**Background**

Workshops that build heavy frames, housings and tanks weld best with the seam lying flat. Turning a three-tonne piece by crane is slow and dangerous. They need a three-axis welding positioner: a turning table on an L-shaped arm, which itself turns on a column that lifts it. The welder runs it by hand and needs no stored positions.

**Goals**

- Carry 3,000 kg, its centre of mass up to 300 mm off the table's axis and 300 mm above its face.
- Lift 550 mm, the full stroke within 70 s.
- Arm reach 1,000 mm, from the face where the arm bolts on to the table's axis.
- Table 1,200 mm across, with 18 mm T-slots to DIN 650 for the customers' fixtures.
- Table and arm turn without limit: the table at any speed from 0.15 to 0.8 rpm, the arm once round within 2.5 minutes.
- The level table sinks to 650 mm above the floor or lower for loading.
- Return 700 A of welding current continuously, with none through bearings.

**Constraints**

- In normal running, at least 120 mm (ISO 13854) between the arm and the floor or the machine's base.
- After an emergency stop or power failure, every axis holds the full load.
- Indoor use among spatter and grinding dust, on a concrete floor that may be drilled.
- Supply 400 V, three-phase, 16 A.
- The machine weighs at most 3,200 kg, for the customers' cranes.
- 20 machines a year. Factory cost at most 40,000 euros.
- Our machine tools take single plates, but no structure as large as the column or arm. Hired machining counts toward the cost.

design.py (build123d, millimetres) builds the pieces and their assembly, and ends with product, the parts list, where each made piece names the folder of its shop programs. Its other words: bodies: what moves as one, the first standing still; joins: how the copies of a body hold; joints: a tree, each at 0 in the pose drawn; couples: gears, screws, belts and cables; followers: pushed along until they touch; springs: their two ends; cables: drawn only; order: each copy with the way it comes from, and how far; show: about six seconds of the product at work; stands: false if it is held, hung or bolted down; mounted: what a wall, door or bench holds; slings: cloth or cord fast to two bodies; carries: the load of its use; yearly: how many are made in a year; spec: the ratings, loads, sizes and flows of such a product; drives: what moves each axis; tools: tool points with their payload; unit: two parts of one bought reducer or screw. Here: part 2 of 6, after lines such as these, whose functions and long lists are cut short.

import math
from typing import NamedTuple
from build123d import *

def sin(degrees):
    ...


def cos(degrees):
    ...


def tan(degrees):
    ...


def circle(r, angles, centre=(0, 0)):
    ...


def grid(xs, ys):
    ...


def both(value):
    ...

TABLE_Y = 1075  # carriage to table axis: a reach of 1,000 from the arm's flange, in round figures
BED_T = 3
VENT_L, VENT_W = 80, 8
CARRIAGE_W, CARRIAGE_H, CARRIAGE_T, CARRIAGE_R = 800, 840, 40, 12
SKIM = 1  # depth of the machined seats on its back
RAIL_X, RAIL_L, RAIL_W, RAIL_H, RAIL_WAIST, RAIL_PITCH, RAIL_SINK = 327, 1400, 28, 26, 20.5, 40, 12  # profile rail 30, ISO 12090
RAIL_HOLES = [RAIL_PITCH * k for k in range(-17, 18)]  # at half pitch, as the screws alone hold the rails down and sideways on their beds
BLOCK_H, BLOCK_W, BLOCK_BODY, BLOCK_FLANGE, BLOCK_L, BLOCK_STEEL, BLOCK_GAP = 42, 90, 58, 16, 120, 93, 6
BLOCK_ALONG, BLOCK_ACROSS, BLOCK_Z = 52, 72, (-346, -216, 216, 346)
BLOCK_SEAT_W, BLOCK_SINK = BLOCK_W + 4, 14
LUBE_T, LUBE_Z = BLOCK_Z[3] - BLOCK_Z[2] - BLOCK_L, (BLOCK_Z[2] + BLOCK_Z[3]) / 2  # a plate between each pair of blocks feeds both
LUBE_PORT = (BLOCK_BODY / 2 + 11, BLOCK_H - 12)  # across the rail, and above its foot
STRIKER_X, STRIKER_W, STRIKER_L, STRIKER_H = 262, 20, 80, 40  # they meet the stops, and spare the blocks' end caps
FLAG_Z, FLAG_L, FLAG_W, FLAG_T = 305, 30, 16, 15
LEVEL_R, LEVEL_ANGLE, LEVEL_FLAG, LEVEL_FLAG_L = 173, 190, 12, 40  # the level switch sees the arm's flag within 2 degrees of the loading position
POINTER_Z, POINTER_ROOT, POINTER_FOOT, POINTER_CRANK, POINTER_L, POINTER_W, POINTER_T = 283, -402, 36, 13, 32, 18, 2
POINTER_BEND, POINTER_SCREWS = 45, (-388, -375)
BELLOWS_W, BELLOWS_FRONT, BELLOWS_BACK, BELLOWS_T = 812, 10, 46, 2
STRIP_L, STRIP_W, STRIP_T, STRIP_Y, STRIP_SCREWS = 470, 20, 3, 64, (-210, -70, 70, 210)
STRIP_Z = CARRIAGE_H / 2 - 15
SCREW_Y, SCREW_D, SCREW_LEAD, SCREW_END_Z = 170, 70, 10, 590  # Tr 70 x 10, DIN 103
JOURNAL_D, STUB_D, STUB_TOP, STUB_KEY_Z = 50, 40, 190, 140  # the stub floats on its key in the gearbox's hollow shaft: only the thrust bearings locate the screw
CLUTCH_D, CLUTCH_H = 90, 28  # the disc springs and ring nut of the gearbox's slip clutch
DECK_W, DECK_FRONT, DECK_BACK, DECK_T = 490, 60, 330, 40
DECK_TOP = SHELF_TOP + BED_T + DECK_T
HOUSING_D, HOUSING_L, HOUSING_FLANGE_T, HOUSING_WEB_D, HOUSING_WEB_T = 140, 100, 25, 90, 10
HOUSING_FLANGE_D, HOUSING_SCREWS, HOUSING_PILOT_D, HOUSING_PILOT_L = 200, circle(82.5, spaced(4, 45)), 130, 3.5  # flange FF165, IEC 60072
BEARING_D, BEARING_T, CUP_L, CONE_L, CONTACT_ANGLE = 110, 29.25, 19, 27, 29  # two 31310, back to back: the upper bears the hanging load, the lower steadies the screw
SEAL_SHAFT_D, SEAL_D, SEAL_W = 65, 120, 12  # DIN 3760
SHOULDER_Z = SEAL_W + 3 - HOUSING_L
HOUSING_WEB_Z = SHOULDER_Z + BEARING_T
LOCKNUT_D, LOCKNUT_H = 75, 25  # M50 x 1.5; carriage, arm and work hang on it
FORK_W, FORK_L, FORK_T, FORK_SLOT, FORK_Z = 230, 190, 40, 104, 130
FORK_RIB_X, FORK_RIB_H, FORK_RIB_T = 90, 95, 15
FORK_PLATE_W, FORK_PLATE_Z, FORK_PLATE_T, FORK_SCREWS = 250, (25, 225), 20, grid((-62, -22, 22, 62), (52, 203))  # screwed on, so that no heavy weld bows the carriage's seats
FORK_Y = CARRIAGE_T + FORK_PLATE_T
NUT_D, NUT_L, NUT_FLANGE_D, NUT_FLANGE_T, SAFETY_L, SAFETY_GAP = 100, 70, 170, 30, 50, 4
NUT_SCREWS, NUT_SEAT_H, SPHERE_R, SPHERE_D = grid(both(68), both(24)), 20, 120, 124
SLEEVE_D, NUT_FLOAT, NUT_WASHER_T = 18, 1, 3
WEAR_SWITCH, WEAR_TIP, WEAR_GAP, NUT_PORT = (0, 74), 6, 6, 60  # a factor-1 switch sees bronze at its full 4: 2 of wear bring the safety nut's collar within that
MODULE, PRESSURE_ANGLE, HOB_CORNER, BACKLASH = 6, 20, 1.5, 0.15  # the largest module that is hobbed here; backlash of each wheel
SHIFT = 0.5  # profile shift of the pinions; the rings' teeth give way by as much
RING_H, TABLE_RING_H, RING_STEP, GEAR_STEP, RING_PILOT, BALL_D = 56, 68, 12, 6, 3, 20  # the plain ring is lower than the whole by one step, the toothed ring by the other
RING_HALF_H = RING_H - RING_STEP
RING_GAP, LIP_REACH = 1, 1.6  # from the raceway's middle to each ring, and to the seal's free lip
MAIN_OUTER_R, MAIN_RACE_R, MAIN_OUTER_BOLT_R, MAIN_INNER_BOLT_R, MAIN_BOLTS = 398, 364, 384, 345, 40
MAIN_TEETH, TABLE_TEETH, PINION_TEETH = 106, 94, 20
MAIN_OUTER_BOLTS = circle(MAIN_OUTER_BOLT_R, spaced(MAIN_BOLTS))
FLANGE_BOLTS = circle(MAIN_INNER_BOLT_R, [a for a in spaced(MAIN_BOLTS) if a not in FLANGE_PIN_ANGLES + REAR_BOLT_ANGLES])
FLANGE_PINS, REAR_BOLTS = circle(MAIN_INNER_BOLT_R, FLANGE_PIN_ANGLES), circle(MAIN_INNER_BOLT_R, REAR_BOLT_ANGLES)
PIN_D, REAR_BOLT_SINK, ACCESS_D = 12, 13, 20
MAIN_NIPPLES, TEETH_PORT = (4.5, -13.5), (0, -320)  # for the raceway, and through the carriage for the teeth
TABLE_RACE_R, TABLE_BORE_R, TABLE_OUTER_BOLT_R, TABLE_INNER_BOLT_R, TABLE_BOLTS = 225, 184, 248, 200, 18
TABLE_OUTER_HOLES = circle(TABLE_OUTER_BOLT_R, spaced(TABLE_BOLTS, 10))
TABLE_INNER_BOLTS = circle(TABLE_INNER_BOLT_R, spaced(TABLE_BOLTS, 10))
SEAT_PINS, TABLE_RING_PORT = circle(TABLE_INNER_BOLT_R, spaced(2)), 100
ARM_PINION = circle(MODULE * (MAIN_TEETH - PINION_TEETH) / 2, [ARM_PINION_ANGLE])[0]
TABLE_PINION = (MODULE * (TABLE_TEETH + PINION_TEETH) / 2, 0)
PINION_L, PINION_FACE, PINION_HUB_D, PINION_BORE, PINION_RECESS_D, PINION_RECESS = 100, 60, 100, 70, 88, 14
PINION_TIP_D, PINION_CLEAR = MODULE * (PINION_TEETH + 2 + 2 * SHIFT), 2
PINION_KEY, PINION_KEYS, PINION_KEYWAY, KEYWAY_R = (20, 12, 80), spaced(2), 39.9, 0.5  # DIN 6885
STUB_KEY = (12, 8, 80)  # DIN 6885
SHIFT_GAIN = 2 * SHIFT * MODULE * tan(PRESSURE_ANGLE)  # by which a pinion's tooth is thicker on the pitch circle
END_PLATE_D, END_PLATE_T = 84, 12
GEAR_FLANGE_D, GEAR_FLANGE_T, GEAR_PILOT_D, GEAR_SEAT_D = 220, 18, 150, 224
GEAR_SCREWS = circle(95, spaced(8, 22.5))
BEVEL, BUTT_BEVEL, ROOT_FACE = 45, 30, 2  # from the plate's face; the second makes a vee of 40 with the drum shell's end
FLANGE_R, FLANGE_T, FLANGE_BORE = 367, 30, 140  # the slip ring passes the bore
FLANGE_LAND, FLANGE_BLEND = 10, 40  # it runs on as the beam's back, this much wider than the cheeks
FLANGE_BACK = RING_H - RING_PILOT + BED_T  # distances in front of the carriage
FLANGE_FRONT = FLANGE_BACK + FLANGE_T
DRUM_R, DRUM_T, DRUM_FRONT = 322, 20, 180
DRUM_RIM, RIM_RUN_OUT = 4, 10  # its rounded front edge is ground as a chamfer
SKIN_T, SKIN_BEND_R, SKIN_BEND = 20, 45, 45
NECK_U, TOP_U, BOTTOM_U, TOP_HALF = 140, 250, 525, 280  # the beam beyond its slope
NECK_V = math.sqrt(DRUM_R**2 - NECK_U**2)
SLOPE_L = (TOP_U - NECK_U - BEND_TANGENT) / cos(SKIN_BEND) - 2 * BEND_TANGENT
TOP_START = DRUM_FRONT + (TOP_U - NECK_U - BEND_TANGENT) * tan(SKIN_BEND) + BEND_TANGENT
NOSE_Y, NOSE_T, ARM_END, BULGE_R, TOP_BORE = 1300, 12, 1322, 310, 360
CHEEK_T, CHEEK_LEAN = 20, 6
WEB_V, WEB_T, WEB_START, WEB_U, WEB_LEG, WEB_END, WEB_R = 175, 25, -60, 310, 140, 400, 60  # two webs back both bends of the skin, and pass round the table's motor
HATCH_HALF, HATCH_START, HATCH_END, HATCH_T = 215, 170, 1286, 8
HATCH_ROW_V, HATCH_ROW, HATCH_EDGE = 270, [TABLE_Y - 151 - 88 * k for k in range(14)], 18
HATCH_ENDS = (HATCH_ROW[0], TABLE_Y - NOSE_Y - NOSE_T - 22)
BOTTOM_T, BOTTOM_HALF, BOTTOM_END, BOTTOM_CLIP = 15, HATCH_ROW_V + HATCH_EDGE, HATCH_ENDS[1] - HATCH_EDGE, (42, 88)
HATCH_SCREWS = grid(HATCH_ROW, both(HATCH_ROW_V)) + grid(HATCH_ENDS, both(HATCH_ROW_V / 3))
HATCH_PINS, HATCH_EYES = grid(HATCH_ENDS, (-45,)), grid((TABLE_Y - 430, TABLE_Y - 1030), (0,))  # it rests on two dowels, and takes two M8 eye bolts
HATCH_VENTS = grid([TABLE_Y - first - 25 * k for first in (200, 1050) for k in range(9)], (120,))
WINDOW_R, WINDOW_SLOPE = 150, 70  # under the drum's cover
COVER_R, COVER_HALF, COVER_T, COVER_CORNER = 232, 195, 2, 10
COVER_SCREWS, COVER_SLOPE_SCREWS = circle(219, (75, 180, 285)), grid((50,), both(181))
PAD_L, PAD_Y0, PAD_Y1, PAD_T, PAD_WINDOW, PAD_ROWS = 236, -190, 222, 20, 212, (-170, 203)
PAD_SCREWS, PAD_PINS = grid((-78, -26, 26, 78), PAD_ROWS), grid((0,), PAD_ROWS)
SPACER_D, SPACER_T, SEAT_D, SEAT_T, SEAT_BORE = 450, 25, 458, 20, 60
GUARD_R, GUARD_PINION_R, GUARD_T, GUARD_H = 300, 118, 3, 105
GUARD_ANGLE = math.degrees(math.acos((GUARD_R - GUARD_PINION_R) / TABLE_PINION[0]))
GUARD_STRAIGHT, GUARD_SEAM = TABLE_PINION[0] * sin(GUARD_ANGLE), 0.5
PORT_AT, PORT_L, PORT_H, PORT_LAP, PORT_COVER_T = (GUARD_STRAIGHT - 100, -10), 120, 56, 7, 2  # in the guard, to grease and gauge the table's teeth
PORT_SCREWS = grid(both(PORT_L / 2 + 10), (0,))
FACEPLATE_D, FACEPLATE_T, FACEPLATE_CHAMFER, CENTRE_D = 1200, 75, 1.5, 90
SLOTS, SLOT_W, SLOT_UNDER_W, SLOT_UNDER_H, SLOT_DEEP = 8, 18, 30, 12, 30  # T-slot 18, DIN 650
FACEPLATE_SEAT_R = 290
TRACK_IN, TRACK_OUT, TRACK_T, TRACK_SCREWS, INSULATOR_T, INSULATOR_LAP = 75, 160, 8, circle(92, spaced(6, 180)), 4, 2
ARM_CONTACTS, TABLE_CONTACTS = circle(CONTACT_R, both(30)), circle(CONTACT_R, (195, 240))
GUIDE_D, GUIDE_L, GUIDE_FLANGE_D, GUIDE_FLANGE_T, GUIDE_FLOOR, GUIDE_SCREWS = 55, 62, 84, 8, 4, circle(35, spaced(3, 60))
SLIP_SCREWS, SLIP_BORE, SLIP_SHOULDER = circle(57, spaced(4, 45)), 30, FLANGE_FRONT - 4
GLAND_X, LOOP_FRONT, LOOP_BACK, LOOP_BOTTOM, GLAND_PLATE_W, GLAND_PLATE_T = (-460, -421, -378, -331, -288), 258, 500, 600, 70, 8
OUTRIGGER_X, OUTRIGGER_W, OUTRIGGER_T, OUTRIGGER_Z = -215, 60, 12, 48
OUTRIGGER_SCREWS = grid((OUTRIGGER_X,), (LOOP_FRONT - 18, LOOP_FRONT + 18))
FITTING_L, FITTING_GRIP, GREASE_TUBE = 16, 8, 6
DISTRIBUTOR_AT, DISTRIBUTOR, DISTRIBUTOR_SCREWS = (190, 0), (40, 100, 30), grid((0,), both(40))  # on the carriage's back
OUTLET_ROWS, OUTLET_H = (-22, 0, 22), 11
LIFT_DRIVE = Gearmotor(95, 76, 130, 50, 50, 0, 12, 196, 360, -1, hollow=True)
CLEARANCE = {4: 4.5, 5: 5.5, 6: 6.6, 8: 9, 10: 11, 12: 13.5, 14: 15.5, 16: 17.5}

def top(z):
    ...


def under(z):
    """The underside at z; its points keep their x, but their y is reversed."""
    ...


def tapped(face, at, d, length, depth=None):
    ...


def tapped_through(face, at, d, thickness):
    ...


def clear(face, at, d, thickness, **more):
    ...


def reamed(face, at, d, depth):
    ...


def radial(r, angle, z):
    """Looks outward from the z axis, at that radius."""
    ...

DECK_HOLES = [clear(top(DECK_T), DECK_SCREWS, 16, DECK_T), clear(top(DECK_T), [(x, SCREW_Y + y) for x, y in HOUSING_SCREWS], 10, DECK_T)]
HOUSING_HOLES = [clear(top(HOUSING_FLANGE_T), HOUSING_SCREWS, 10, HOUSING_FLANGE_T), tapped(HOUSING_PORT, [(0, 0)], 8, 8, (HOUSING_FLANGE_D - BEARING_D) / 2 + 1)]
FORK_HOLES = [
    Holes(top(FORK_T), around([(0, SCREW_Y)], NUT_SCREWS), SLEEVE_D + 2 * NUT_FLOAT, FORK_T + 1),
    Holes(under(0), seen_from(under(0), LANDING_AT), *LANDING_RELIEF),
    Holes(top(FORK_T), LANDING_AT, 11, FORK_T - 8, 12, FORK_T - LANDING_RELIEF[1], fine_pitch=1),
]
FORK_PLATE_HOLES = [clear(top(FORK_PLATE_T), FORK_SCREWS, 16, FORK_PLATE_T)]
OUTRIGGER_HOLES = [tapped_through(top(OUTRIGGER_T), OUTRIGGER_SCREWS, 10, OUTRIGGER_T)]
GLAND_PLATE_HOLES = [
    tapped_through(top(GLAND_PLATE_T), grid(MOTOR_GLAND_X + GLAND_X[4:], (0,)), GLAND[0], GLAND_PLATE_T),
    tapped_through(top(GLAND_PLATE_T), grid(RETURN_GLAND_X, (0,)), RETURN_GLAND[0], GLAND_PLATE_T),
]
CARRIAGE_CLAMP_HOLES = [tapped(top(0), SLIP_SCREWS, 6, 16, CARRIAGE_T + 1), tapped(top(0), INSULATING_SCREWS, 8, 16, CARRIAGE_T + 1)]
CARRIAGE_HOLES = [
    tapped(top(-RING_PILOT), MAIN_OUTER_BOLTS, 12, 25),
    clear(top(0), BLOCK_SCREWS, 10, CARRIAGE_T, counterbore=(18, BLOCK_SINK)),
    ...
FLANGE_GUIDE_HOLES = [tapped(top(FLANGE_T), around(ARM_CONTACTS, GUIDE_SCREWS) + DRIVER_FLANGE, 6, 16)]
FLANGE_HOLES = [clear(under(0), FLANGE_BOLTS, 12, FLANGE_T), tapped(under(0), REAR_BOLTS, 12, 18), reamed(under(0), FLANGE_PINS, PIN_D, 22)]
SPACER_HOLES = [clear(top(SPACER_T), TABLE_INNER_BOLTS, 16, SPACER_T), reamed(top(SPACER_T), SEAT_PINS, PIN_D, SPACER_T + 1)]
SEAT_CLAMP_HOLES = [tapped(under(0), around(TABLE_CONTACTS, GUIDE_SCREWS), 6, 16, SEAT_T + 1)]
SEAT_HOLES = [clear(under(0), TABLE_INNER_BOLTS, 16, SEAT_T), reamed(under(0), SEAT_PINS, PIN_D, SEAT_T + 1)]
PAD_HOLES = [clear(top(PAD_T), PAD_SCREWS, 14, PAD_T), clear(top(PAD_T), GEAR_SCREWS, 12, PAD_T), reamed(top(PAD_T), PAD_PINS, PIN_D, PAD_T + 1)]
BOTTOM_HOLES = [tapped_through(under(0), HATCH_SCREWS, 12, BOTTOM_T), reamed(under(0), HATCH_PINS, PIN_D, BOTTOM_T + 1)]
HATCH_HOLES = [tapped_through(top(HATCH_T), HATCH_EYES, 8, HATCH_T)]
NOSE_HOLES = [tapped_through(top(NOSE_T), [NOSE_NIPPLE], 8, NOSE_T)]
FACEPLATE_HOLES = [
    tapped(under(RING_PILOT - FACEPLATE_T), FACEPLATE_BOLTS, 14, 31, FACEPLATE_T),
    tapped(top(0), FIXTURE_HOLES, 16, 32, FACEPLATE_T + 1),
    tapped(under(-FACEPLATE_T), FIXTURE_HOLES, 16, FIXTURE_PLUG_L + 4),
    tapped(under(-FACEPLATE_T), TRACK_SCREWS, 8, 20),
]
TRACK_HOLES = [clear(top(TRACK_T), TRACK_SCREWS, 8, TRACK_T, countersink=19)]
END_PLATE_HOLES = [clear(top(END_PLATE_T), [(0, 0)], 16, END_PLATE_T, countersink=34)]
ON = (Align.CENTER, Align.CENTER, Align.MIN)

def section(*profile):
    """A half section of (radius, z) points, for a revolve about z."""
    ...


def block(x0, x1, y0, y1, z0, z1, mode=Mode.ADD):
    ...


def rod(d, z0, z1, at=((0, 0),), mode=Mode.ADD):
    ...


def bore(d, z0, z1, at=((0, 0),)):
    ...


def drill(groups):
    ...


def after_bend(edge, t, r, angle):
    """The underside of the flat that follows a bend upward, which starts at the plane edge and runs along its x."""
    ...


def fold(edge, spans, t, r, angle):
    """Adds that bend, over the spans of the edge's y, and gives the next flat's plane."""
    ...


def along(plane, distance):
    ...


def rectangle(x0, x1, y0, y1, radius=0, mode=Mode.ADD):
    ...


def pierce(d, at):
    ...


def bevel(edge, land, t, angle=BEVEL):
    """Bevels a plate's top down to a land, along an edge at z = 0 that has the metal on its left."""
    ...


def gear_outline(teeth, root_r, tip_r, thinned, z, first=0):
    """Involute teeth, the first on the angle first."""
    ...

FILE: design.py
def make_bellows(length, pleats):
    """From its end on the column at z = 0 to the carriage's edge."""
    crests = [sum(pleats[: k + 1]) for k in range(len(pleats))]
    valleys = [BELLOWS_T / 2] + [(a + b) / 2 for a, b in zip(crests, crests[1:])]
    line = [p for v, c in zip(valleys, crests) for p in ((BELLOWS_BACK, v), (BELLOWS_FRONT, c))] + [(CARRIAGE_T - BELLOWS_T, length - BELLOWS_T / 2)]
    tab = CARRIAGE_H / 2 - STRIP_Z
    with BuildPart() as bellows:
        with BuildSketch(Plane.YZ):
            Polygon(*line, *[(y + BELLOWS_T, z) for y, z in reversed(line)], align=None)
        extrude(amount=BELLOWS_W / 2, both=True)
        block(*both(BELLOWS_W / 2), BELLOWS_FRONT, BELLOWS_BACK + BELLOWS_T, 0, BELLOWS_T)
        block(*both(STRIP_L / 2), BELLOWS_BACK, STRIP_Y + STRIP_W / 2, 0, BELLOWS_T)
        block(*both(BELLOWS_W / 2), BELLOWS_FRONT, CARRIAGE_T + BELLOWS_T, length - BELLOWS_T, length)
        block(*both(STRIP_L / 2), CARRIAGE_T, CARRIAGE_T + BELLOWS_T, length, length + tab + STRIP_W / 2)
        bore(CLEARANCE[6], 0, BELLOWS_T, grid(STRIP_SCREWS, (STRIP_Y,)))
        with Locations(*[Location((x, CARRIAGE_T + BELLOWS_T / 2, length + tab), (90, 0, 0)) for x in STRIP_SCREWS]):
            Cylinder(CLEARANCE[6] / 2, BELLOWS_T, mode=Mode.SUBTRACT)
    return bellows.part


def rail_outline(play):
    w, n, h = RAIL_W / 2 + play, RAIL_WAIST / 2 + play, RAIL_H
    side = [(w, -play), (w, h * 0.45), (n, h * 0.58), (n, h * 0.68), (w, h * 0.8), (w, h * 0.95 + play), (w - h * 0.05, h + play)]
    with BuildSketch(Plane.YZ) as sketch:
        Polygon(*side, *[(-y, z) for y, z in reversed(side)], align=None)
    return sketch.sketch


def make_rail():
    with BuildPart() as rail:
        extrude(rail_outline(0), RAIL_L / 2, both=True)
        drill([clear(top(RAIL_H), grid(RAIL_HOLES, (0,)), 8, RAIL_H, counterbore=(14, RAIL_SINK))])
    return rail.part


BLOCK_THREADS = grid(both(BLOCK_ALONG / 2), both(BLOCK_ACROSS / 2))


def make_guide_block():
    with BuildPart() as guide:
        block(*both(BLOCK_STEEL / 2), *both(BLOCK_BODY / 2), BLOCK_GAP, BLOCK_H)
        block(*both(BLOCK_STEEL / 2), *both(BLOCK_W / 2), BLOCK_H - BLOCK_FLANGE, BLOCK_H)
        block(*both(BLOCK_L / 2), *both(BLOCK_BODY / 2 - 1), BLOCK_GAP, BLOCK_H - 2)  # end caps with their wipers
        extrude(rail_outline(0.15), BLOCK_L, both=True, mode=Mode.SUBTRACT)
        bore(10, BLOCK_H - BLOCK_FLANGE, BLOCK_H, BLOCK_THREADS)
    return guide.part


def make_lube_plate():
    """Its push-in fitting points to +y."""
    with BuildPart() as plate:
        block(*both(LUBE_T / 2), *both(BLOCK_BODY / 2 - 1), BLOCK_GAP, BLOCK_H - 2)
        extrude(rail_outline(0.15), LUBE_T, both=True, mode=Mode.SUBTRACT)
        with Locations(radial(LUBE_PORT[0], 90, LUBE_PORT[1])):
            rod(LUBE_T - 1, -13, 0)
            bore(GREASE_TUBE, -FITTING_GRIP, 0)
    return plate.part


# ---------------------------------------------------------------- carriage
def make_carriage_plate():
    """Its front is z = 0."""
    with BuildPart() as plate:
        with BuildSketch():
            RectangleRounded(CARRIAGE_W, CARRIAGE_H, CARRIAGE_R)
            pierce(SLIP_BORE, [(0, 0)])
            pierce(GEAR_PILOT_D, [ARM_PINION])
        extrude(amount=-CARRIAGE_T)
        with BuildSketch():  # seat and pilot of the main ring
            Circle(MAIN_OUTER_R)
            Circle(MAIN_RACE_R - 2, mode=Mode.SUBTRACT)
        extrude(amount=-RING_PILOT, mode=Mode.SUBTRACT)
        with BuildSketch(top(-CARRIAGE_T)):  # seats of the guide blocks and the gearmotor
            with Locations(*grid(both(RAIL_X), (0,))):
                Rectangle(BLOCK_SEAT_W, CARRIAGE_H)
            with Locations(ARM_PINION):
                Circle(GEAR_SEAT_D / 2)
        extrude(amount=SKIM, mode=Mode.SUBTRACT)
        drill(CARRIAGE_CLAMP_HOLES + CARRIAGE_HOLES)
    return plate.part


def make_fork_plate():
    with BuildPart() as plate:
        with BuildSketch():
            rectangle(*both(FORK_PLATE_W / 2), *FORK_PLATE_Z, 5)
        extrude(amount=FORK_PLATE_T)
        drill(FORK_PLATE_HOLES)
    return plate.part


def make_nut_fork():
    with BuildPart() as fork:
        with BuildSketch():
            rectangle(*both(FORK_W / 2), FORK_Y, FORK_Y + FORK_L)
            rectangle(*both(FORK_SLOT / 2), SCREW_Y, FORK_Y + FORK_L, mode=Mode.SUBTRACT)
            pierce(FORK_SLOT, [(0, SCREW_Y)])
        extrude(amount=FORK_T)
        drill(FORK_HOLES)
    return fork.part


def make_fork_rib():
    with BuildPart() as rib:
        with BuildSketch():
            Polygon((0, 0), (0, -FORK_RIB_H), (20, -FORK_RIB_H), (FORK_L - 15, -20), (FORK_L - 15, 0), align=None)
        extrude(amount=FORK_RIB_T)
    return rib.part


def make_outrigger():
    with BuildPart() as bar:
        with BuildSketch():
            rectangle(OUTRIGGER_X - OUTRIGGER_W / 2, OUTRIGGER_X + OUTRIGGER_W / 2, CARRIAGE_T, LOOP_FRONT + GLAND_PLATE_W / 2)
        extrude(amount=OUTRIGGER_T)
        drill(OUTRIGGER_HOLES)
    return bar.part


def make_gland_plate():
    with BuildPart() as plate:
        with BuildSketch():
            rectangle(GLAND_X[0] - 20, OUTRIGGER_X + OUTRIGGER_W / 2, *both(GLAND_PLATE_W / 2), 5)
            pierce(CLEARANCE[10], [(x, y - LOOP_FRONT) for x, y in OUTRIGGER_SCREWS])
        extrude(amount=GLAND_PLATE_T)
        drill(GLAND_PLATE_HOLES)
    return plate.part


def make_switch_flag(length=FLAG_L):
    with BuildPart() as flag:
        Box(FLAG_W, length, FLAG_T, align=ON)
    return flag.part


def make_level_flag():
    with BuildPart() as flag:
        Box(LEVEL_FLAG, LEVEL_FLAG, LEVEL_FLAG_L, align=ON)
    return flag.part


def make_distributor():
    """Meters the grease that comes in on its top to three push-in outlets on each side."""
    width, length, height = DISTRIBUTOR
    with BuildPart() as distributor:
        Box(width, length, height, align=ON)
        ports = [Plane((s * (width / 2 + 12), y, OUTLET_H), z_dir=(s, 0, 0)) for s, y in grid(both(1), OUTLET_ROWS)]
        with Locations(top(height + 12), *ports):
            rod(11, -12, 0)
            bore(GREASE_TUBE, -FITTING_GRIP, 0)
        bore(CLEARANCE[6], 0, height, DISTRIBUTOR_SCREWS)
    return distributor.part


def make_striker():
    with BuildPart() as striker:
        Box(STRIKER_W, STRIKER_L, STRIKER_H, align=ON)
    return striker.part


def pointer_foot():
    with BuildSketch() as sketch:
        rectangle(-POINTER_FOOT, 0, *both(POINTER_W / 2))
        pierce(CLEARANCE[5], [(POINTER_ROOT - x, 0) for x in POINTER_SCREWS])
    return sketch.sketch


def pointer_crank():
    with BuildSketch() as sketch:
        rectangle(0, POINTER_CRANK, *both(POINTER_W / 2))
    return sketch.sketch


def pointer_tip():
    half = POINTER_W / 2
    with BuildSketch() as sketch:
        Polygon((0, -half), (8, -half), (POINTER_L, -1), (POINTER_L, 1), (8, half), (0, half), align=None)
    return sketch.sketch


def make_pointer():
    """Cranked, so that its tip runs close over the scale."""
    with BuildPart() as pointer:
        extrude(pointer_foot(), POINTER_T)
        crank = fold(Plane.XY, [both(POINTER_W / 2)], POINTER_T, POINTER_T, POINTER_BEND)
        extrude(crank * pointer_crank(), POINTER_T)
        other_side = along(crank, POINTER_CRANK).offset(POINTER_T)
        tip = fold(Plane(other_side.origin, other_side.x_dir, -other_side.z_dir), [both(POINTER_W / 2)], POINTER_T, POINTER_T, POINTER_BEND)
        extrude(tip * pointer_tip(), POINTER_T)
    return pointer.part


# ---------------------------------------------------------------- lift drive
def make_deck():
    with BuildPart() as deck:
        with BuildSketch():
            rectangle(*both(DECK_W / 2), DECK_FRONT, DECK_BACK, 10)
            pierce(HOUSING_D, [(0, SCREW_Y)])
        extrude(amount=DECK_T)
        drill(DECK_HOLES)
    return deck.part


def housing_outside():
    r, flange = HOUSING_D / 2 - 0.03, HOUSING_FLANGE_D / 2
    return [(r - 1, -HOUSING_L), (r, 1 - HOUSING_L), (r, 0), (flange - 1, 0), (flange, 1), (flange, HOUSING_FLANGE_T - 1), (flange - 1, HOUSING_FLANGE_T)]


CUP_SEAT_R = BEARING_D / 2 - 0.015  # P7


def housing_upper_bore():
    r, step, web = HOUSING_PILOT_D / 2, HOUSING_FLANGE_T - HOUSING_PILOT_L - 0.5, HOUSING_WEB_Z + HOUSING_WEB_T
    relief, seat_top = BEARING_D / 2 + 1, web + CUP_L + 2
    return [(r + 1, HOUSING_FLANGE_T), (r, HOUSING_FLANGE_T - 1), (r, step), (relief + 1, step), (relief, step - 1),
            (relief, seat_top + 3), (CUP_SEAT_R, seat_top), (CUP_SEAT_R, web), (HOUSING_WEB_D / 2, web)]


def housing_lower_bore():
    r, floor = SEAL_D / 2, SEAL_W - HOUSING_L
    return [(r + 0.5, -HOUSING_L), (r, 1.5 - HOUSING_L), (r, floor), (CUP_SEAT_R + 1, floor), (CUP_SEAT_R, floor + 1), (CUP_SEAT_R, HOUSING_WEB_Z), (HOUSING_WEB_D / 2, HOUSING_WEB_Z)]


def make_thrust_housing():
    with BuildPart() as housing:
        revolve(section(*housing_outside(), *housing_upper_bore(), *reversed(housing_lower_bore())), Axis.Z)
        drill(HOUSING_HOLES)
    return housing.part


def key_outline(key, r, z):
    """A parallel key's outline on the floor of its seat, in a shaft of radius r; the key faces +x."""
    with BuildSketch(Plane((r - key_sink(key), 0, z), x_dir=(0, 0, 1), z_dir=(1, 0, 0))) as sketch:
        SlotOverall(key[2], key[0])
    return sketch.sketch


def key_sink(key):
    return {12: 5, 20: 7.5}[key[0]]


def make_key(key):
    with BuildPart() as part:
        with BuildSketch():
            SlotOverall(key[2], key[0])
        extrude(amount=key[1])
    return part.part


LOCKNUT_Z = HOUSING_WEB_Z + HOUSING_WEB_T + BEARING_T
JOURNAL_TOP = LOCKNUT_Z + LOCKNUT_H + 3


def make_lead_screw():
    """z = 0 is the top of the deck. Its thread, and that of both nuts, is drawn plain"""
    end, r, land, stub = SCREW_END_Z - DECK_TOP, SCREW_D / 2, SEAL_SHAFT_D / 2, STUB_D / 2 - 0.01
    with BuildPart() as screw:
        revolve(section((0, end), (r - 6, end), (r, end + 6), (r, -HOUSING_L - 8), (land, -HOUSING_L - 5), (land, SHOULDER_Z - 3), (land - 1, SHOULDER_Z), (JOURNAL_D / 2, SHOULDER_Z),
                        (JOURNAL_D / 2, JOURNAL_TOP), (JOURNAL_D / 2 - 1, JOURNAL_TOP + 1), (stub, JOURNAL_TOP + 1), (stub, STUB_TOP - 1), (stub - 1, STUB_TOP), (0, STUB_TOP)), Axis.Z)
        extrude(key_outline(STUB_KEY, STUB_D / 2, STUB_KEY_Z), STUB_KEY[1], mode=Mode.SUBTRACT)
    return screw.part


SAFETY_PINS = grid((0,), both(43))


NUT_PORT_FACE = radial(NUT_FLANGE_D / 2 - 1, NUT_PORT, -NUT_FLANGE_T / 2)


def nut_sphere():
    with BuildPart(mode=Mode.PRIVATE) as sphere:
        with Locations((0, 0, -math.sqrt(SPHERE_R**2 - (SPHERE_D / 2) ** 2))):
            Sphere(SPHERE_R, arc_size1=45, align=None)
    return sphere.part


def make_load_nut():
    """z = 0 is the top of its flange."""
    with BuildPart() as nut:
        revolve(section((0, -NUT_FLANGE_T), (NUT_FLANGE_D / 2, -NUT_FLANGE_T), (NUT_FLANGE_D / 2, 0), (NUT_D / 2, 0), (NUT_D / 2, NUT_L - 2), (NUT_D / 2 - 2, NUT_L), (0, NUT_L)), Axis.Z)
        add(nut_sphere())
        bore(SCREW_D + 0.2, -NUT_FLANGE_T, NUT_L)
        bore(12, -NUT_FLANGE_T, 0, NUT_SCREWS)
        bore(8, -NUT_FLANGE_T, -10, SAFETY_PINS)
        bore(12.5, -NUT_FLANGE_T, 0, [WEAR_SWITCH])
        with Locations(NUT_PORT_FACE):  # grease way to the thread
            bore(16, 0, 2)
            bore(8, -8, 0)
            bore(4, -NUT_FLANGE_D / 2 + 10, 0)
    return nut.part


def make_nut_seat():
    """Lies on the load nut's sphere, and under the fork."""
    with BuildPart() as seat:
        rod(NUT_FLANGE_D, 2, NUT_SEAT_H)
        add(nut_sphere(), mode=Mode.SUBTRACT)
        bore(FORK_SLOT, 0, NUT_SEAT_H)
        bore(SLEEVE_D + 1, 0, NUT_SEAT_H, NUT_SCREWS)
        bore(26, 0, NUT_SEAT_H, [WEAR_SWITCH])
    return seat.part


def make_safety_nut():
    """Runs unloaded under the load nut, led by two pins; the gap between them closes as the load nut wears."""
    collar = SAFETY_GAP - WEAR_TIP - WEAR_GAP
    with BuildPart() as nut:
        rod(NUT_D, -SAFETY_L, 0)
        rod(NUT_FLANGE_D, collar - 8, collar)
        bore(SCREW_D + 0.2, -SAFETY_L, 0)
        rod(8, 0, SAFETY_GAP + 12, SAFETY_PINS)
    return nut.part


def cup_raceway(z):
    return HOUSING_WEB_D / 2 - 4 + z * tan(CONTACT_ANGLE)


def make_bearing_cup():
    """z = 0 is its back."""
    r = BEARING_D / 2
    with BuildPart() as cup:
        revolve(section((cup_raceway(0), 0), (r - 2, 0), (r, 2), (r, CUP_L), (cup_raceway(CUP_L), CUP_L)), Axis.Z)
    return cup.part


def make_bearing_cone():
    """z = 0 is the back of its cup. Its rollers and cage are drawn as one with it"""
    r, front = JOURNAL_D / 2, BEARING_T - CONE_L
    with BuildPart() as cone:
        revolve(section((r, front), (cup_raceway(front) - 0.05, front), (cup_raceway(CUP_L) - 0.05, CUP_L), (r + 14, BEARING_T), (r + 2, BEARING_T), (r, BEARING_T - 2)), Axis.Z)
    return cone.part


def make_thrust_seal():
    """z = 0 is its back. Its steel ring and garter spring are drawn as one with the rubber"""
    r, room = SEAL_SHAFT_D / 2, (SEAL_D - SEAL_SHAFT_D) / 2
    ring = [(0.93, 0), (1, 0.1), (1, 0.9), (0.93, 1), (0.76, 1), (0.72, 0.95), (0.72, 0.28)]
    lip = [(0.3, 0.28), (0.25, 0.42), (0.4, 0.6), (0.4, 0.72), (0.3, 0.95), (0.23, 0.95), (0, 0.72), (0.2, 0.28), (0.22, 0)]
    with BuildPart() as seal:
        revolve(section(*[(r + a * room, b * SEAL_W) for a, b in ring], *[(r + a * SEAL_W, b * SEAL_W) for a, b in lip]), Axis.Z)
    return seal.part


def make_locknut():
    with BuildPart() as nut:
        rod(LOCKNUT_D, 0, LOCKNUT_H)
        bore(JOURNAL_D, 0, LOCKNUT_H)
        with PolarLocations(LOCKNUT_D / 2, 4):
            Box(5, 6, LOCKNUT_H, align=ON, mode=Mode.SUBTRACT)
    return nut.part


# ---------------------------------------------------------------- gearmotors
WORM_SHAFT_D, ROTOR_CORE, BRAKE_L, FINS = 28, 0.48, 42, 28


def gear_flange_holes(g):
    return HOUSING_SCREWS if g.hollow else GEAR_SCREWS


def output_bearing_d(g):
    return 60 if g.hollow else PINION_BORE + 10


def make_gear_case(g):
    back, front, mid = -g.neck - g.width, -g.neck, -g.neck - g.width / 2
    with BuildPart() as case:
        with BuildSketch(top(back)):
            RectangleRounded(2 * g.case_r, 2 * g.case_r, g.case_r - 12)
        extrude(amount=g.width)
        fillet(case.edges().group_by(Axis.Z)[0] + case.edges().group_by(Axis.Z)[-1], 10)
        pilot, nose = (HOUSING_PILOT_D if g.hollow else GEAR_PILOT_D) / 2 - 0.02, HOUSING_PILOT_L if g.hollow else max(10, g.shoulder - 3)
        rod(2 * pilot, front, -GEAR_FLANGE_T)
        rod(HOUSING_FLANGE_D if g.hollow else GEAR_FLANGE_D, -GEAR_FLANGE_T, 0)
        revolve(section((0, 0), (pilot, 0), (pilot, nose - 1), (pilot - 1, nose), (0, nose)), Axis.Z)
        with Locations(g.worm):
            block(*both(g.worm_case_r), *both(g.worm_case_r), -g.case_r + 6, g.case_r)
            rod(2 * g.worm_case_r - 20, -g.case_r, -g.case_r + 6)
            rod(g.motor_d - 6, g.case_r, g.motor_at)
            bore(2 * (g.centres - g.wheel_r) + 16, -g.case_r + 30, g.case_r - 20)
            bore(WORM_SHAFT_D + 0.1, -g.case_r + 10, g.motor_at)
        bore(2 * g.wheel_r + 16, mid - g.width / 4, mid + g.width / 4)
        bore(output_bearing_d(g) + 0.1, back if g.hollow else back + 10, nose)
        if g.shoulder < nose:
            bore(PINION_HUB_D + 10, g.shoulder - 3, nose)
        bore(g.fixing_d, -GEAR_FLANGE_T, 0, gear_flange_holes(g))
    return case.part


def make_gear_output(g):
    """Output shaft with its worm wheel."""
    back, mid, shaft_l = -g.neck - g.width, -g.neck - g.width / 2, PINION_L - PINION_RECESS - 1
    with BuildPart() as output:
        rod(output_bearing_d(g), *((back - CLUTCH_H, -6) if g.hollow else (back + 12, g.shoulder)))
        rod(2 * g.wheel_r, mid - g.width / 4 + 1, mid + g.width / 4 - 1)
        if g.hollow:
            rod(output_bearing_d(g) + 20, mid - g.width / 4 + 0.03, mid + g.width / 4 - 0.03)  # the shoulders by which the gearbox's own bearings locate it
            bore(STUB_D, back - CLUTCH_H, 0)
            block(0, STUB_D / 2 + 3.3, *both(STUB_KEY[0] / 2), back - CLUTCH_H, 0, Mode.SUBTRACT)
        else:
            r, end = PINION_BORE / 2 - 0.01, g.shoulder + shaft_l
            revolve(section((0, g.shoulder), (r, g.shoulder), (r, end - 1), (r - 1, end), (0, end)), Axis.Z)
            for angle in PINION_KEYS:
                extrude(Rot(0, 0, angle) * key_outline(PINION_KEY, PINION_BORE / 2, g.shoulder + shaft_l / 2), PINION_KEY[1], mode=Mode.SUBTRACT)
            bore(16, end - 36, end)
    return output.part


def make_slip_clutch():
    """Ring nut and disc springs on the hollow shaft; the friction cones that they press against the worm wheel lie in the case"""
    with BuildPart() as clutch:
        rod(CLUTCH_D, 2, CLUTCH_H / 2)
        rod(CLUTCH_D - 10, CLUTCH_H / 2, CLUTCH_H)
        bore(output_bearing_d(LIFT_DRIVE), 0, CLUTCH_H)
        with Locations((0, 0, CLUTCH_H / 2)), PolarLocations(CLUTCH_D / 2 - 5, 4):
            Box(6, 7, CLUTCH_H / 2, align=ON, mode=Mode.SUBTRACT)
    return clutch.part


def motor_body_l(g):
    return g.motor_l - 125


def make_motor(g):
    """Finned housing with stator and terminal box; z = 0 is its flange."""
    r, length = g.motor_d / 2, motor_body_l(g)
    with BuildPart() as motor:
        rod(g.motor_d - 28, 0, length)
        rod(g.motor_d - 14, 0, 14)
        with BuildSketch(top(24)):
            with PolarLocations(r - 8, FINS):
                Rectangle(16, 3)
        extrude(amount=length - 36)
        with BuildSketch(Plane.YZ.offset(r - 22)):
            with Locations((0, 75)):
                RectangleRounded(98, 98, 8)
        extrude(amount=69)
        rod(26, 75, 75 - g.side * 72, [(r + 25, 0)])  # cable gland
        bore(g.motor_d * ROTOR_CORE + 1, 25, length - 25)
        bore(WORM_SHAFT_D + 0.1, 0, length)
    return motor.part


def fan_wheel(g, z):
    rod(g.motor_d - 30, z, z + 3)
    with PolarLocations(g.motor_d / 2 - 38, 7):
        block(-22, 22, -1.5, 1.5, z + 3, z + 30)


def make_rotor(g):
    """Rotor with brake disc, and the reducer's input shaft and worm; z = 0 is the motor's flange."""
    length = motor_body_l(g)
    with BuildPart() as rotor:
        rod(WORM_SHAFT_D, 12 - g.case_r - g.motor_at, length + BRAKE_L if g.forced else g.motor_l - 25)
        rod(2 * (g.centres - g.wheel_r) - 2, -g.motor_at - 50, -g.motor_at + 50)
        rod(g.motor_d * ROTOR_CORE, 26, length - 26)
        rod(g.motor_d * 0.55, length + 1, length + 9)
        if not g.forced:
            fan_wheel(g, g.motor_l - 55)
    return rotor.part


def make_brake(g):
    with BuildPart() as brake:
        rod(g.motor_d * 0.72, 0, BRAKE_L)
        bore(g.motor_d * 0.58, 0, 10)
        bore(WORM_SHAFT_D + 8, 0, BRAKE_L)
    return brake.part


def make_cowl(g):
    r, length = g.motor_d / 2, g.motor_l - motor_body_l(g)
    with BuildPart() as cowl:
        revolve(section((r - 14, -10), (r, -10), (r, length - 14), (r - 14, length), (0, length), (0, length - 1), (r - 14.4, length - 1), (r - 1, length - 14.4), (r - 1, -9), (r - 14, -9)), Axis.Z)
        with BuildSketch(top(length)):
            with Locations(*[p for p in grid(range(-60, 61, 20), range(-60, 61, 20)) if math.hypot(*p) < r - 24]):
                Rectangle(11, 11)
        extrude(amount=-1, mode=Mode.SUBTRACT)
        if g.forced:  # its wheel is drawn as one with its motor and the cowl
            fan_wheel(g, length - 55)
            rod(44, length - 55, length - 1)
    return cowl.part


def pinion_outside():
    hub, tip, step = PINION_HUB_D / 2, PINION_TIP_D / 2, PINION_L - PINION_FACE
    return [(hub - 1, 0), (hub, 1), (hub, step - 2), (hub + 2, step), (tip - 1, step), (tip, step + 1), (tip, PINION_L - 1), (tip - 1, PINION_L)]


def pinion_inside(stock=0):
    r, floor = PINION_BORE / 2, PINION_L - PINION_RECESS
    return [(PINION_RECESS_D / 2, PINION_L), (PINION_RECESS_D / 2, floor + 1), (PINION_RECESS_D / 2 - 1, floor), (r - stock, floor), (r - stock, 1 + stock), (r + 1, 0)]


def make_pinion():
    with BuildPart() as pinion:
        revolve(section(*pinion_outside(), *pinion_inside()), Axis.Z)
        teeth = gear_outline(PINION_TEETH, MODULE * (PINION_TEETH / 2 + SHIFT - 1.25), PINION_TIP_D / 2 + 0.5, BACKLASH - SHIFT_GAIN, 0)
        extrude(teeth, PINION_L, dir=(0, 0, 1), mode=Mode.INTERSECT)
        with BuildSketch():  # both keyways
            RectangleRounded(2 * PINION_KEYWAY, PINION_KEY[0], KEYWAY_R)
        extrude(amount=PINION_L, mode=Mode.SUBTRACT)
    return pinion.part


def make_end_plate():
    r = END_PLATE_D / 2
    with BuildPart() as plate:
        revolve(section((0, 0), (r, 0), (r, END_PLATE_T - 1), (r - 1, END_PLATE_T), (0, END_PLATE_T)), Axis.Z)
        drill(END_PLATE_HOLES)
    return plate.part


# ---------------------------------------------------------------- slewing rings: z = 0 is the face on the fixed side
def raceway(r, height):
    with Locations((0, 0, height / 2)):
        Torus(r, BALL_D / 2 + 0.2, mode=Mode.SUBTRACT)


def make_ball_row(r, height):
    """The balls and their spacers as one ring"""
    with BuildPart() as row:
        with Locations((0, 0, height / 2)):
            Torus(r, BALL_D / 2)
    return row.part


def make_lip_seal(r, fixed_side, z0, z1):
    with BuildPart() as seal:
        revolve(section((r + fixed_side * RING_GAP, z0), (r - fixed_side * LIP_REACH, z0), (r - fixed_side * LIP_REACH, z1), (r + fixed_side * RING_GAP, z1)), Axis.Z)
    return seal.part


NIPPLE_FACES = [radial(MAIN_OUTER_R - 1, a, RING_H / 2) for a in MAIN_NIPPLES]
TABLE_PORT_FACE = radial(-TABLE_BORE_R - 1, TABLE_RING_PORT + 180, TABLE_RING_H / 2)

def make_main_outer_ring():
    with BuildPart() as ring:
        revolve(section((MAIN_RACE_R + RING_GAP, 0), (MAIN_OUTER_R - 1, 0), (MAIN_OUTER_R - 0.1, 1), (MAIN_OUTER_R - 0.1, RING_HALF_H - 1), (MAIN_OUTER_R - 1, RING_HALF_H), (MAIN_RACE_R + RING_GAP, RING_HALF_H)), Axis.Z)
        raceway(MAIN_RACE_R, RING_H)
        bore(CLEARANCE[12], 0, RING_HALF_H, MAIN_OUTER_BOLTS)
        with Locations(*NIPPLE_FACES):
            bore(14, 0, 2)
            bore(8, -9, 0)
            bore(4, MAIN_RACE_R - MAIN_OUTER_R + 5, 0)
    return ring.part


def make_main_inner_ring():
    middle = MODULE * (MAIN_TEETH / 2 + SHIFT)
    with BuildPart() as ring:
        rod(2 * (MAIN_RACE_R - RING_GAP) - 0.2, GEAR_STEP, RING_H)
        chamfer(ring.edges().filter_by(GeomType.CIRCLE), 1)
        raceway(MAIN_RACE_R, RING_H)
        extrude(gear_outline(MAIN_TEETH, middle - 0.9 * MODULE, middle + 1.25 * MODULE, -BACKLASH - SHIFT_GAIN, 0), RING_H, dir=(0, 0, 1), mode=Mode.SUBTRACT)
        bore(12, RING_H - 28, RING_H, FLANGE_BOLTS)
        bore(PIN_D + 0.03, RING_H - 20, RING_H, FLANGE_PINS)
        drill([clear(under(GEAR_STEP), REAR_BOLTS, 12, RING_H, counterbore=(ACCESS_D, REAR_BOLT_SINK))])
    return ring.part


def make_table_inner_ring():
    height = TABLE_RING_H - RING_STEP
    with BuildPart() as ring:
        rod(2 * (TABLE_RACE_R - RING_GAP) - 0.2, 0, height)
        bore(2 * TABLE_BORE_R, 0, height)
        chamfer(ring.edges().filter_by(GeomType.CIRCLE), 1)
        raceway(TABLE_RACE_R, TABLE_RING_H)
        bore(16, 0, 30, TABLE_INNER_BOLTS)
        bore(PIN_D + 0.5, 0, 20, SEAT_PINS)  # they only clock it: its pilot centres it
        with Locations(TABLE_PORT_FACE):  # grease way to the raceway
            bore(16, 0, 2)
            bore(8, -9, 0)
            bore(4, TABLE_BORE_R - TABLE_RACE_R + 5, 0)
    return ring.part


def make_table_outer_ring():
    middle, r = MODULE * (TABLE_TEETH / 2 - SHIFT), TABLE_RACE_R + RING_GAP + 0.1
    with BuildPart() as ring:
        extrude(gear_outline(TABLE_TEETH, middle - 1.25 * MODULE, middle + MODULE, BACKLASH + SHIFT_GAIN, GEAR_STEP, 180 / TABLE_TEETH), TABLE_RING_H - GEAR_STEP, dir=(0, 0, 1))
        revolve(section((0, 0), (r, 0), (r, TABLE_RING_H - 1), (r + 1, TABLE_RING_H), (0, TABLE_RING_H)), Axis.Z, mode=Mode.SUBTRACT)
        raceway(TABLE_RACE_R, TABLE_RING_H)
        bore(CLEARANCE[14], 0, TABLE_RING_H, TABLE_OUTER_HOLES)
    return ring.part


# ---------------------------------------------------------------- arm
def make_arm_flange():
    side = [(u, cheek_half(u) + FLANGE_LAND) for u in (NECK_U, BOTTOM_U)]
    with BuildPart() as flange:
        with BuildSketch() as outline:
            Circle(FLANGE_R)
            Polygon(*[(u, -v) for u, v in side], *reversed(side), align=None)
            fillet([corner for corner in outline.vertices() if NECK_U < corner.X < FLANGE_R - 1], FLANGE_BLEND)
            pierce(FLANGE_BORE, [(0, 0)])
            pierce(GUIDE_D + 2, ARM_CONTACTS)
        extrude(amount=FLANGE_T)
        drill(FLANGE_GUIDE_HOLES + FLANGE_HOLES)
    return flange.part


DRUM_L, DRUM_RISE = DRUM_FRONT - SKIN_T - FLANGE_FRONT, (DRUM_T - ROOT_FACE) / tan(BEVEL)
DRUM_START = math.degrees(math.acos(NECK_U / DRUM_R))


def make_drum_shell():
    """Welded to the skin from inside, and then to the flange from outside."""
    inner = DRUM_R - DRUM_T
    with BuildPart() as shell:
        with BuildSketch(Plane(origin=(0, 0, 0), x_dir=(cos(DRUM_START), sin(DRUM_START), 0), z_dir=(sin(DRUM_START), -cos(DRUM_START), 0))):
            Polygon((inner, 0), (inner + ROOT_FACE, 0), (DRUM_R, DRUM_RISE), (DRUM_R, DRUM_L), (DRUM_R - ROOT_FACE, DRUM_L), (inner, DRUM_L - DRUM_RISE), align=None)
        revolve(axis=Axis.Z, revolution_arc=360 - 2 * DRUM_START)
    return shell.part


SKIN_SLOPE = after_bend(along(Plane.XY, NECK_U), SKIN_T, SKIN_BEND_R, SKIN_BEND)
SKIN_TOP = after_bend(along(SKIN_SLOPE, SLOPE_L), SKIN_T, SKIN_BEND_R, SKIN_BEND)
SKIN_TABLE_X = TABLE_Y - TOP_START  # the table's axis on the last flat


def beside_the_table(points):
    """Points of the gear pad, on the skin's last flat."""
    return [(SKIN_TABLE_X - TABLE_PINION[0] - x, -y) for x, y in points]


SKIN_HOLES = [
    tapped(top(SKIN_T), COVER_SCREWS, 6, 12),
    tapped(SKIN_SLOPE.offset(SKIN_T), COVER_SLOPE_SCREWS, 6, 12),
    clear(SKIN_TOP.offset(SKIN_T), [(SKIN_TABLE_X - x, y) for x, y in TABLE_INNER_BOLTS], 16, SKIN_T),
    tapped_through(SKIN_TOP.offset(SKIN_T), beside_the_table(PAD_SCREWS), 14, SKIN_T),
    *[reamed(SKIN_TOP.offset(SKIN_T), beside_the_table([pin]), PIN_D, SKIN_T + 1) for pin in PAD_PINS],
]


def skin_front():
    with BuildSketch() as sketch:
        Circle(DRUM_R)
        rectangle(NECK_U, DRUM_R, *both(DRUM_R), mode=Mode.SUBTRACT)
        Circle(WINDOW_R, mode=Mode.SUBTRACT)
        rectangle(0, NECK_U, *both(WINDOW_R), mode=Mode.SUBTRACT)
    return sketch.sketch


def skin_slope():
    with BuildSketch() as sketch:
        Polygon((0, -NECK_V), (SLOPE_L, -TOP_HALF), (SLOPE_L, TOP_HALF), (0, NECK_V), align=None)
        rectangle(-WINDOW_SLOPE, WINDOW_SLOPE, *both(WINDOW_R), 30, Mode.SUBTRACT)
    return sketch.sketch


def skin_top():
    with BuildSketch() as sketch:
        rectangle(0, ARM_END - TOP_START, *both(TOP_HALF))
        with Locations((SKIN_TABLE_X, 0)):
            Circle(BULGE_R)
        pierce(TOP_BORE, [(SKIN_TABLE_X, 0)])
        pierce(PAD_WINDOW, [(SKIN_TABLE_X - TABLE_PINION[0], 0)])
    return sketch.sketch


SKIN_SPANS = ([(-NECK_V, -WINDOW_R), (WINDOW_R, NECK_V)], [both(TOP_HALF)])


def drum_rim():
    """The line of the chamfer round the drum's front, which runs out before the neck."""
    start = DRUM_START + RIM_RUN_OUT
    with BuildLine(mode=Mode.PRIVATE) as rim:
        arc = CenterArc((0, 0), DRUM_R, start, 360 - 2 * start)
        for end, sense in ((0, -1), (1, 1)):
            Line(*[arc @ end, arc @ end + (arc % end) * sense * DRUM_R * tan(RIM_RUN_OUT)][::sense])
    return Wire(rim.edges())


def make_arm_skin():
    """The drum's front, the slope and the beam's top: one plate with two bends."""
    with BuildPart() as skin:
        extrude(skin_front(), SKIN_T)
        bevel(drum_rim(), SKIN_T - DRUM_RIM, SKIN_T)
        slope = fold(along(Plane.XY, NECK_U), SKIN_SPANS[0], SKIN_T, SKIN_BEND_R, SKIN_BEND)
        extrude(slope * skin_slope(), SKIN_T)
        deck = fold(along(slope, SLOPE_L), SKIN_SPANS[1], SKIN_T, SKIN_BEND_R, SKIN_BEND)
        extrude(deck * skin_top(), SKIN_T)
        drill(SKIN_HOLES)
    return skin.part


def cheek_half(u):
    return NECK_V - (u - NECK_U) * tan(CHEEK_LEAN)


CHEEK_START = -(CHEEK_T - ROOT_FACE) * tan(90 - DRUM_START - CHEEK_LEAN)  # its root face meets the drum shell's end
CHEEK_END = (BOTTOM_U - NECK_U) / cos(CHEEK_LEAN)


def cheek_top():
    """The cheek's edge along the skin, from the drum to the nose."""
    def down(u):
        return (u - NECK_U + CHEEK_T * sin(CHEEK_LEAN)) / cos(CHEEK_LEAN)

    r = SKIN_BEND_R + SKIN_T
    knee, under_top, front = NECK_U + r * tan(SKIN_BEND / 2), TOP_U + SKIN_T, SKIN_T - DRUM_FRONT
    with BuildLine(mode=Mode.PRIVATE) as edge:
        FilletPolyline((CHEEK_START, front), (down(knee), front), (down(under_top), front - (under_top - knee) * tan(SKIN_BEND)), (down(under_top), -NOSE_Y), radius=r - 2)
    return edge.wire()


def cheek_bevels():
    """Edge and angle toward skin, flange and drum shell."""
    corner, top_edge = (CHEEK_START, -FLANGE_FRONT), cheek_top()
    return [(top_edge, BEVEL), (Edge.make_line((CHEEK_END, -FLANGE_FRONT), corner), BEVEL), (Edge.make_line(corner, top_edge @ 0), BUTT_BEVEL)]


def make_cheek():
    """x down the leaning side from the drum's neck, y along the arm, z outward: it is welded from outside."""
    top_edge = cheek_top()
    with BuildPart() as cheek:
        with BuildSketch():
            with BuildLine():
                add(top_edge)
                Polyline(top_edge @ 1, (CHEEK_END, -NOSE_Y), (CHEEK_END, -FLANGE_FRONT), (CHEEK_START, -FLANGE_FRONT), top_edge @ 0)
            make_face()
        extrude(amount=CHEEK_T)
        for edge, angle in cheek_bevels():
            bevel(edge, ROOT_FACE, CHEEK_T, angle)
    return cheek.part


def make_mirror_cheek():
    with BuildPart() as cheek:
        mirror(make_cheek(), Plane.XZ)
    return cheek.part


def make_neck_web():
    """x is u, y runs along the arm."""
    r, under_top, front = SKIN_BEND_R + SKIN_T, TOP_U + SKIN_T, SKIN_T - DRUM_FRONT
    knee = NECK_U + r * tan(SKIN_BEND / 2)
    corners, throat = [(knee, front), (under_top, front - (under_top - knee) * tan(SKIN_BEND))], (WEB_U, -WEB_LEG)
    with BuildPart() as web:
        with BuildSketch() as outline:
            Polygon((WEB_START, -FLANGE_FRONT), (WEB_START, front), *corners, (under_top, -WEB_END), (under_top + 10, -WEB_END), (WEB_U, 60 - WEB_END), throat,
                    (BOTTOM_U, -WEB_LEG), (BOTTOM_U, -FLANGE_FRONT), align=None)
            fillet([outline.vertices().sort_by_distance(p)[0] for p in corners], r - 2)
            fillet(outline.vertices().sort_by_distance(throat)[0], WEB_R)
        extrude(amount=WEB_T)
    return web.part


def make_arm_nose():
    with BuildPart() as nose:
        with BuildSketch():
            side = [(u, cheek_half(u) - 4) for u in (TOP_U + SKIN_T, BOTTOM_U)]
            Polygon(*[(u, -v) for u, v in side], *reversed(side), align=None)
        extrude(amount=NOSE_T)
        drill(NOSE_HOLES)
    return nose.part


def bottom_outline(start):
    """From there to the nose, where its corners are clipped."""
    side = [(start, BOTTOM_HALF), (BOTTOM_END + BOTTOM_CLIP[0], BOTTOM_HALF), (BOTTOM_END, BOTTOM_HALF - BOTTOM_CLIP[1])]
    with BuildSketch() as sketch:
        Polygon(*side, *[(x, -y) for x, y in reversed(side)], align=None)
        fillet(sketch.vertices(), 15)
    return sketch.sketch


def make_arm_bottom():
    """x from the table's axis toward the column."""
    with BuildPart() as bottom:
        with BuildSketch():
            add(bottom_outline(TABLE_Y - FLANGE_BACK))
            rectangle(TABLE_Y - HATCH_END, TABLE_Y - HATCH_START, *both(HATCH_HALF), 15, Mode.SUBTRACT)
        extrude(amount=BOTTOM_T)
        drill(BOTTOM_HOLES)
    return bottom.part


def make_hatch():
    """Closes the beam's box section against twist, by friction on bare faces; the motor's cooling air comes in at one group of slots and leaves at the other."""
    with BuildPart() as hatch:
        with BuildSketch():
            add(bottom_outline(HATCH_ENDS[0] + HATCH_EDGE))
            pierce(CLEARANCE[12], HATCH_SCREWS)
            pierce(PIN_D + 0.6, HATCH_PINS)
            with Locations(*HATCH_VENTS):
                SlotOverall(VENT_L, VENT_W, rotation=90, mode=Mode.SUBTRACT)
        extrude(amount=HATCH_T)
        drill(HATCH_HOLES)
    return hatch.part


def pad_outline():
    with BuildSketch() as sketch:
        rectangle(*both(PAD_L / 2), PAD_Y0, PAD_Y1, 15)
    return sketch.sketch


def make_gear_pad():
    """The gearmotor's flange lies in a milled seat in z = 0, parallel to the face on the bed."""
    r, seat = GEAR_PILOT_D / 2, GEAR_SEAT_D / 2
    with BuildPart() as pad:
        extrude(pad_outline(), PAD_T)
        revolve(section((0, 0), (seat, 0), (seat, SKIM), (r + 1, SKIM), (r, SKIM + 1), (r, PAD_T), (0, PAD_T)), Axis.Z, mode=Mode.SUBTRACT)
        drill(PAD_HOLES)
    return pad.part


def make_pad_bed():
    with BuildPart() as bed:
        with BuildSketch():
            add(pad_outline())
            pierce(PAD_WINDOW, [(0, 0)])
            pierce(CLEARANCE[14], PAD_SCREWS + PAD_PINS)
        extrude(amount=BED_T)
    return bed.part


def make_ring_spacer():
    with BuildPart() as spacer:
        with BuildSketch():
            Circle(SPACER_D / 2)
            pierce(TOP_BORE, [(0, 0)])
        extrude(amount=SPACER_T)
        drill(SPACER_HOLES)
    return spacer.part


def make_ring_seat():
    with BuildPart() as seat:
        with BuildSketch():
            Circle(SEAT_D / 2)
            pierce(SEAT_BORE, [(0, 0)])
            pierce(GUIDE_D + 1, TABLE_CONTACTS)
        extrude(amount=SEAT_T)
        with BuildSketch(top(SEAT_T)):  # seat and pilot of the table ring
            Circle(TABLE_RACE_R - RING_GAP)
            Circle(TABLE_BORE_R - 2, mode=Mode.SUBTRACT)
        extrude(amount=-RING_PILOT, mode=Mode.SUBTRACT)
        drill(SEAT_CLAMP_HOLES + SEAT_HOLES)
    return seat.part


# The guard's straight side: outside at z = 0 of this plane, running from the pinion toward the ring
GUARD_SIDE = Plane((*circle(GUARD_PINION_R, [GUARD_ANGLE], TABLE_PINION)[0], GUARD_H / 2), (-sin(GUARD_ANGLE), cos(GUARD_ANGLE), 0), (-cos(GUARD_ANGLE), -sin(GUARD_ANGLE), 0))
GUARD_BENDS = ((GUARD_R - GUARD_T, 360 - 2 * GUARD_ANGLE), (GUARD_PINION_R - GUARD_T, 2 * GUARD_ANGLE))
GUARD_FLATS = (GUARD_STRAIGHT / 2 - GUARD_SEAM, GUARD_STRAIGHT, GUARD_STRAIGHT / 2)
GUARD_START = along(GUARD_SIDE, GUARD_STRAIGHT - GUARD_FLATS[0])
PORT_FLAT = after_bend(along(GUARD_START, GUARD_FLATS[0]), GUARD_T, *GUARD_BENDS[0])
PORT_FACE = Plane(PORT_FLAT.from_local_coords((*PORT_AT, 0)), PORT_FLAT.x_dir, -PORT_FLAT.z_dir)
GUARD_HOLES = [tapped_through(PORT_FACE, PORT_SCREWS, 5, GUARD_T)]


def hoop(edge, flats, bends, height, t):
    """A strip that is rolled round until its ends meet."""
    with BuildPart() as strip:
        for length, bend in zip(flats, (*bends, None)):
            with Locations(edge):
                block(0, length, *both(height / 2), 0, t)
            if bend:
                edge = fold(along(edge, length), [both(height / 2)], t, *bend)
    return strip.part


def guard_port():
    with BuildSketch() as sketch:
        with Locations(PORT_AT):
            RectangleRounded(PORT_L, PORT_H, 8)
    return sketch.sketch


def make_spatter_guard():
    with BuildPart() as guard:
        add(hoop(GUARD_START, GUARD_FLATS, GUARD_BENDS, GUARD_H, GUARD_T))
        extrude(PORT_FLAT * guard_port(), GUARD_T, mode=Mode.SUBTRACT)
        drill(GUARD_HOLES)
    return guard.part


def make_port_cover():
    with BuildPart() as cover:
        with BuildSketch():
            RectangleRounded(2 * (PORT_SCREWS[1][0] + PORT_LAP), PORT_H + 2 * PORT_LAP, 5)
            pierce(CLEARANCE[5], PORT_SCREWS)
        extrude(amount=PORT_COVER_T)
    return cover.part


def cover_front():
    with BuildSketch() as sketch:
        Circle(COVER_R)
        rectangle(NECK_U, COVER_R, *both(COVER_R), mode=Mode.SUBTRACT)
        rectangle(0, NECK_U, *both(COVER_HALF))
        pierce(CLEARANCE[6], COVER_SCREWS)
    return sketch.sketch


def cover_slope():
    with BuildSketch() as sketch:
        rectangle(0, SLOPE_L, *both(COVER_HALF))
        fillet(sketch.vertices().group_by(Axis.X)[-1], COVER_CORNER)
        pierce(CLEARANCE[6] + 1, COVER_SLOPE_SCREWS)
    return sketch.sketch


def make_drum_cover():
    with BuildPart() as cover:
        extrude(cover_front(), COVER_T)
        slope = fold(along(Plane.XY, NECK_U), [both(COVER_HALF)], COVER_T, SKIN_BEND_R - COVER_T, SKIN_BEND)
        extrude(slope * cover_slope(), COVER_T)
    return cover.part


def make_faceplate():
    """Its face is z = 0."""
    with BuildPart() as plate:
        rod(FACEPLATE_D, -FACEPLATE_T, 0)
        chamfer(plate.edges().filter_by(GeomType.CIRCLE), FACEPLATE_CHAMFER)
        bore(CENTRE_D, -SLOT_DEEP, 0)
        with PolarLocations(0, SLOTS):
            block(0, FACEPLATE_D, *both(SLOT_W / 2), -SLOT_DEEP, 0, Mode.SUBTRACT)
            block(0, FACEPLATE_D, *both(SLOT_UNDER_W / 2), -SLOT_DEEP, SLOT_UNDER_H - SLOT_DEEP, Mode.SUBTRACT)
        with BuildSketch(top(-FACEPLATE_T)):  # seat and pilot of the table ring
            Circle(FACEPLATE_SEAT_R)
            Circle(TABLE_RACE_R + RING_GAP, mode=Mode.SUBTRACT)
        extrude(amount=RING_PILOT, mode=Mode.SUBTRACT)
        drill(FACEPLATE_HOLES)
    return plate.part


# ---------------------------------------------------------------- welding return and slip ring
def make_contact_track():
    with BuildPart() as track:
        with BuildSketch():
            Circle(TRACK_OUT)
            Circle(TRACK_IN, mode=Mode.SUBTRACT)
        extrude(amount=TRACK_T)
        drill(TRACK_HOLES)
    return track.part
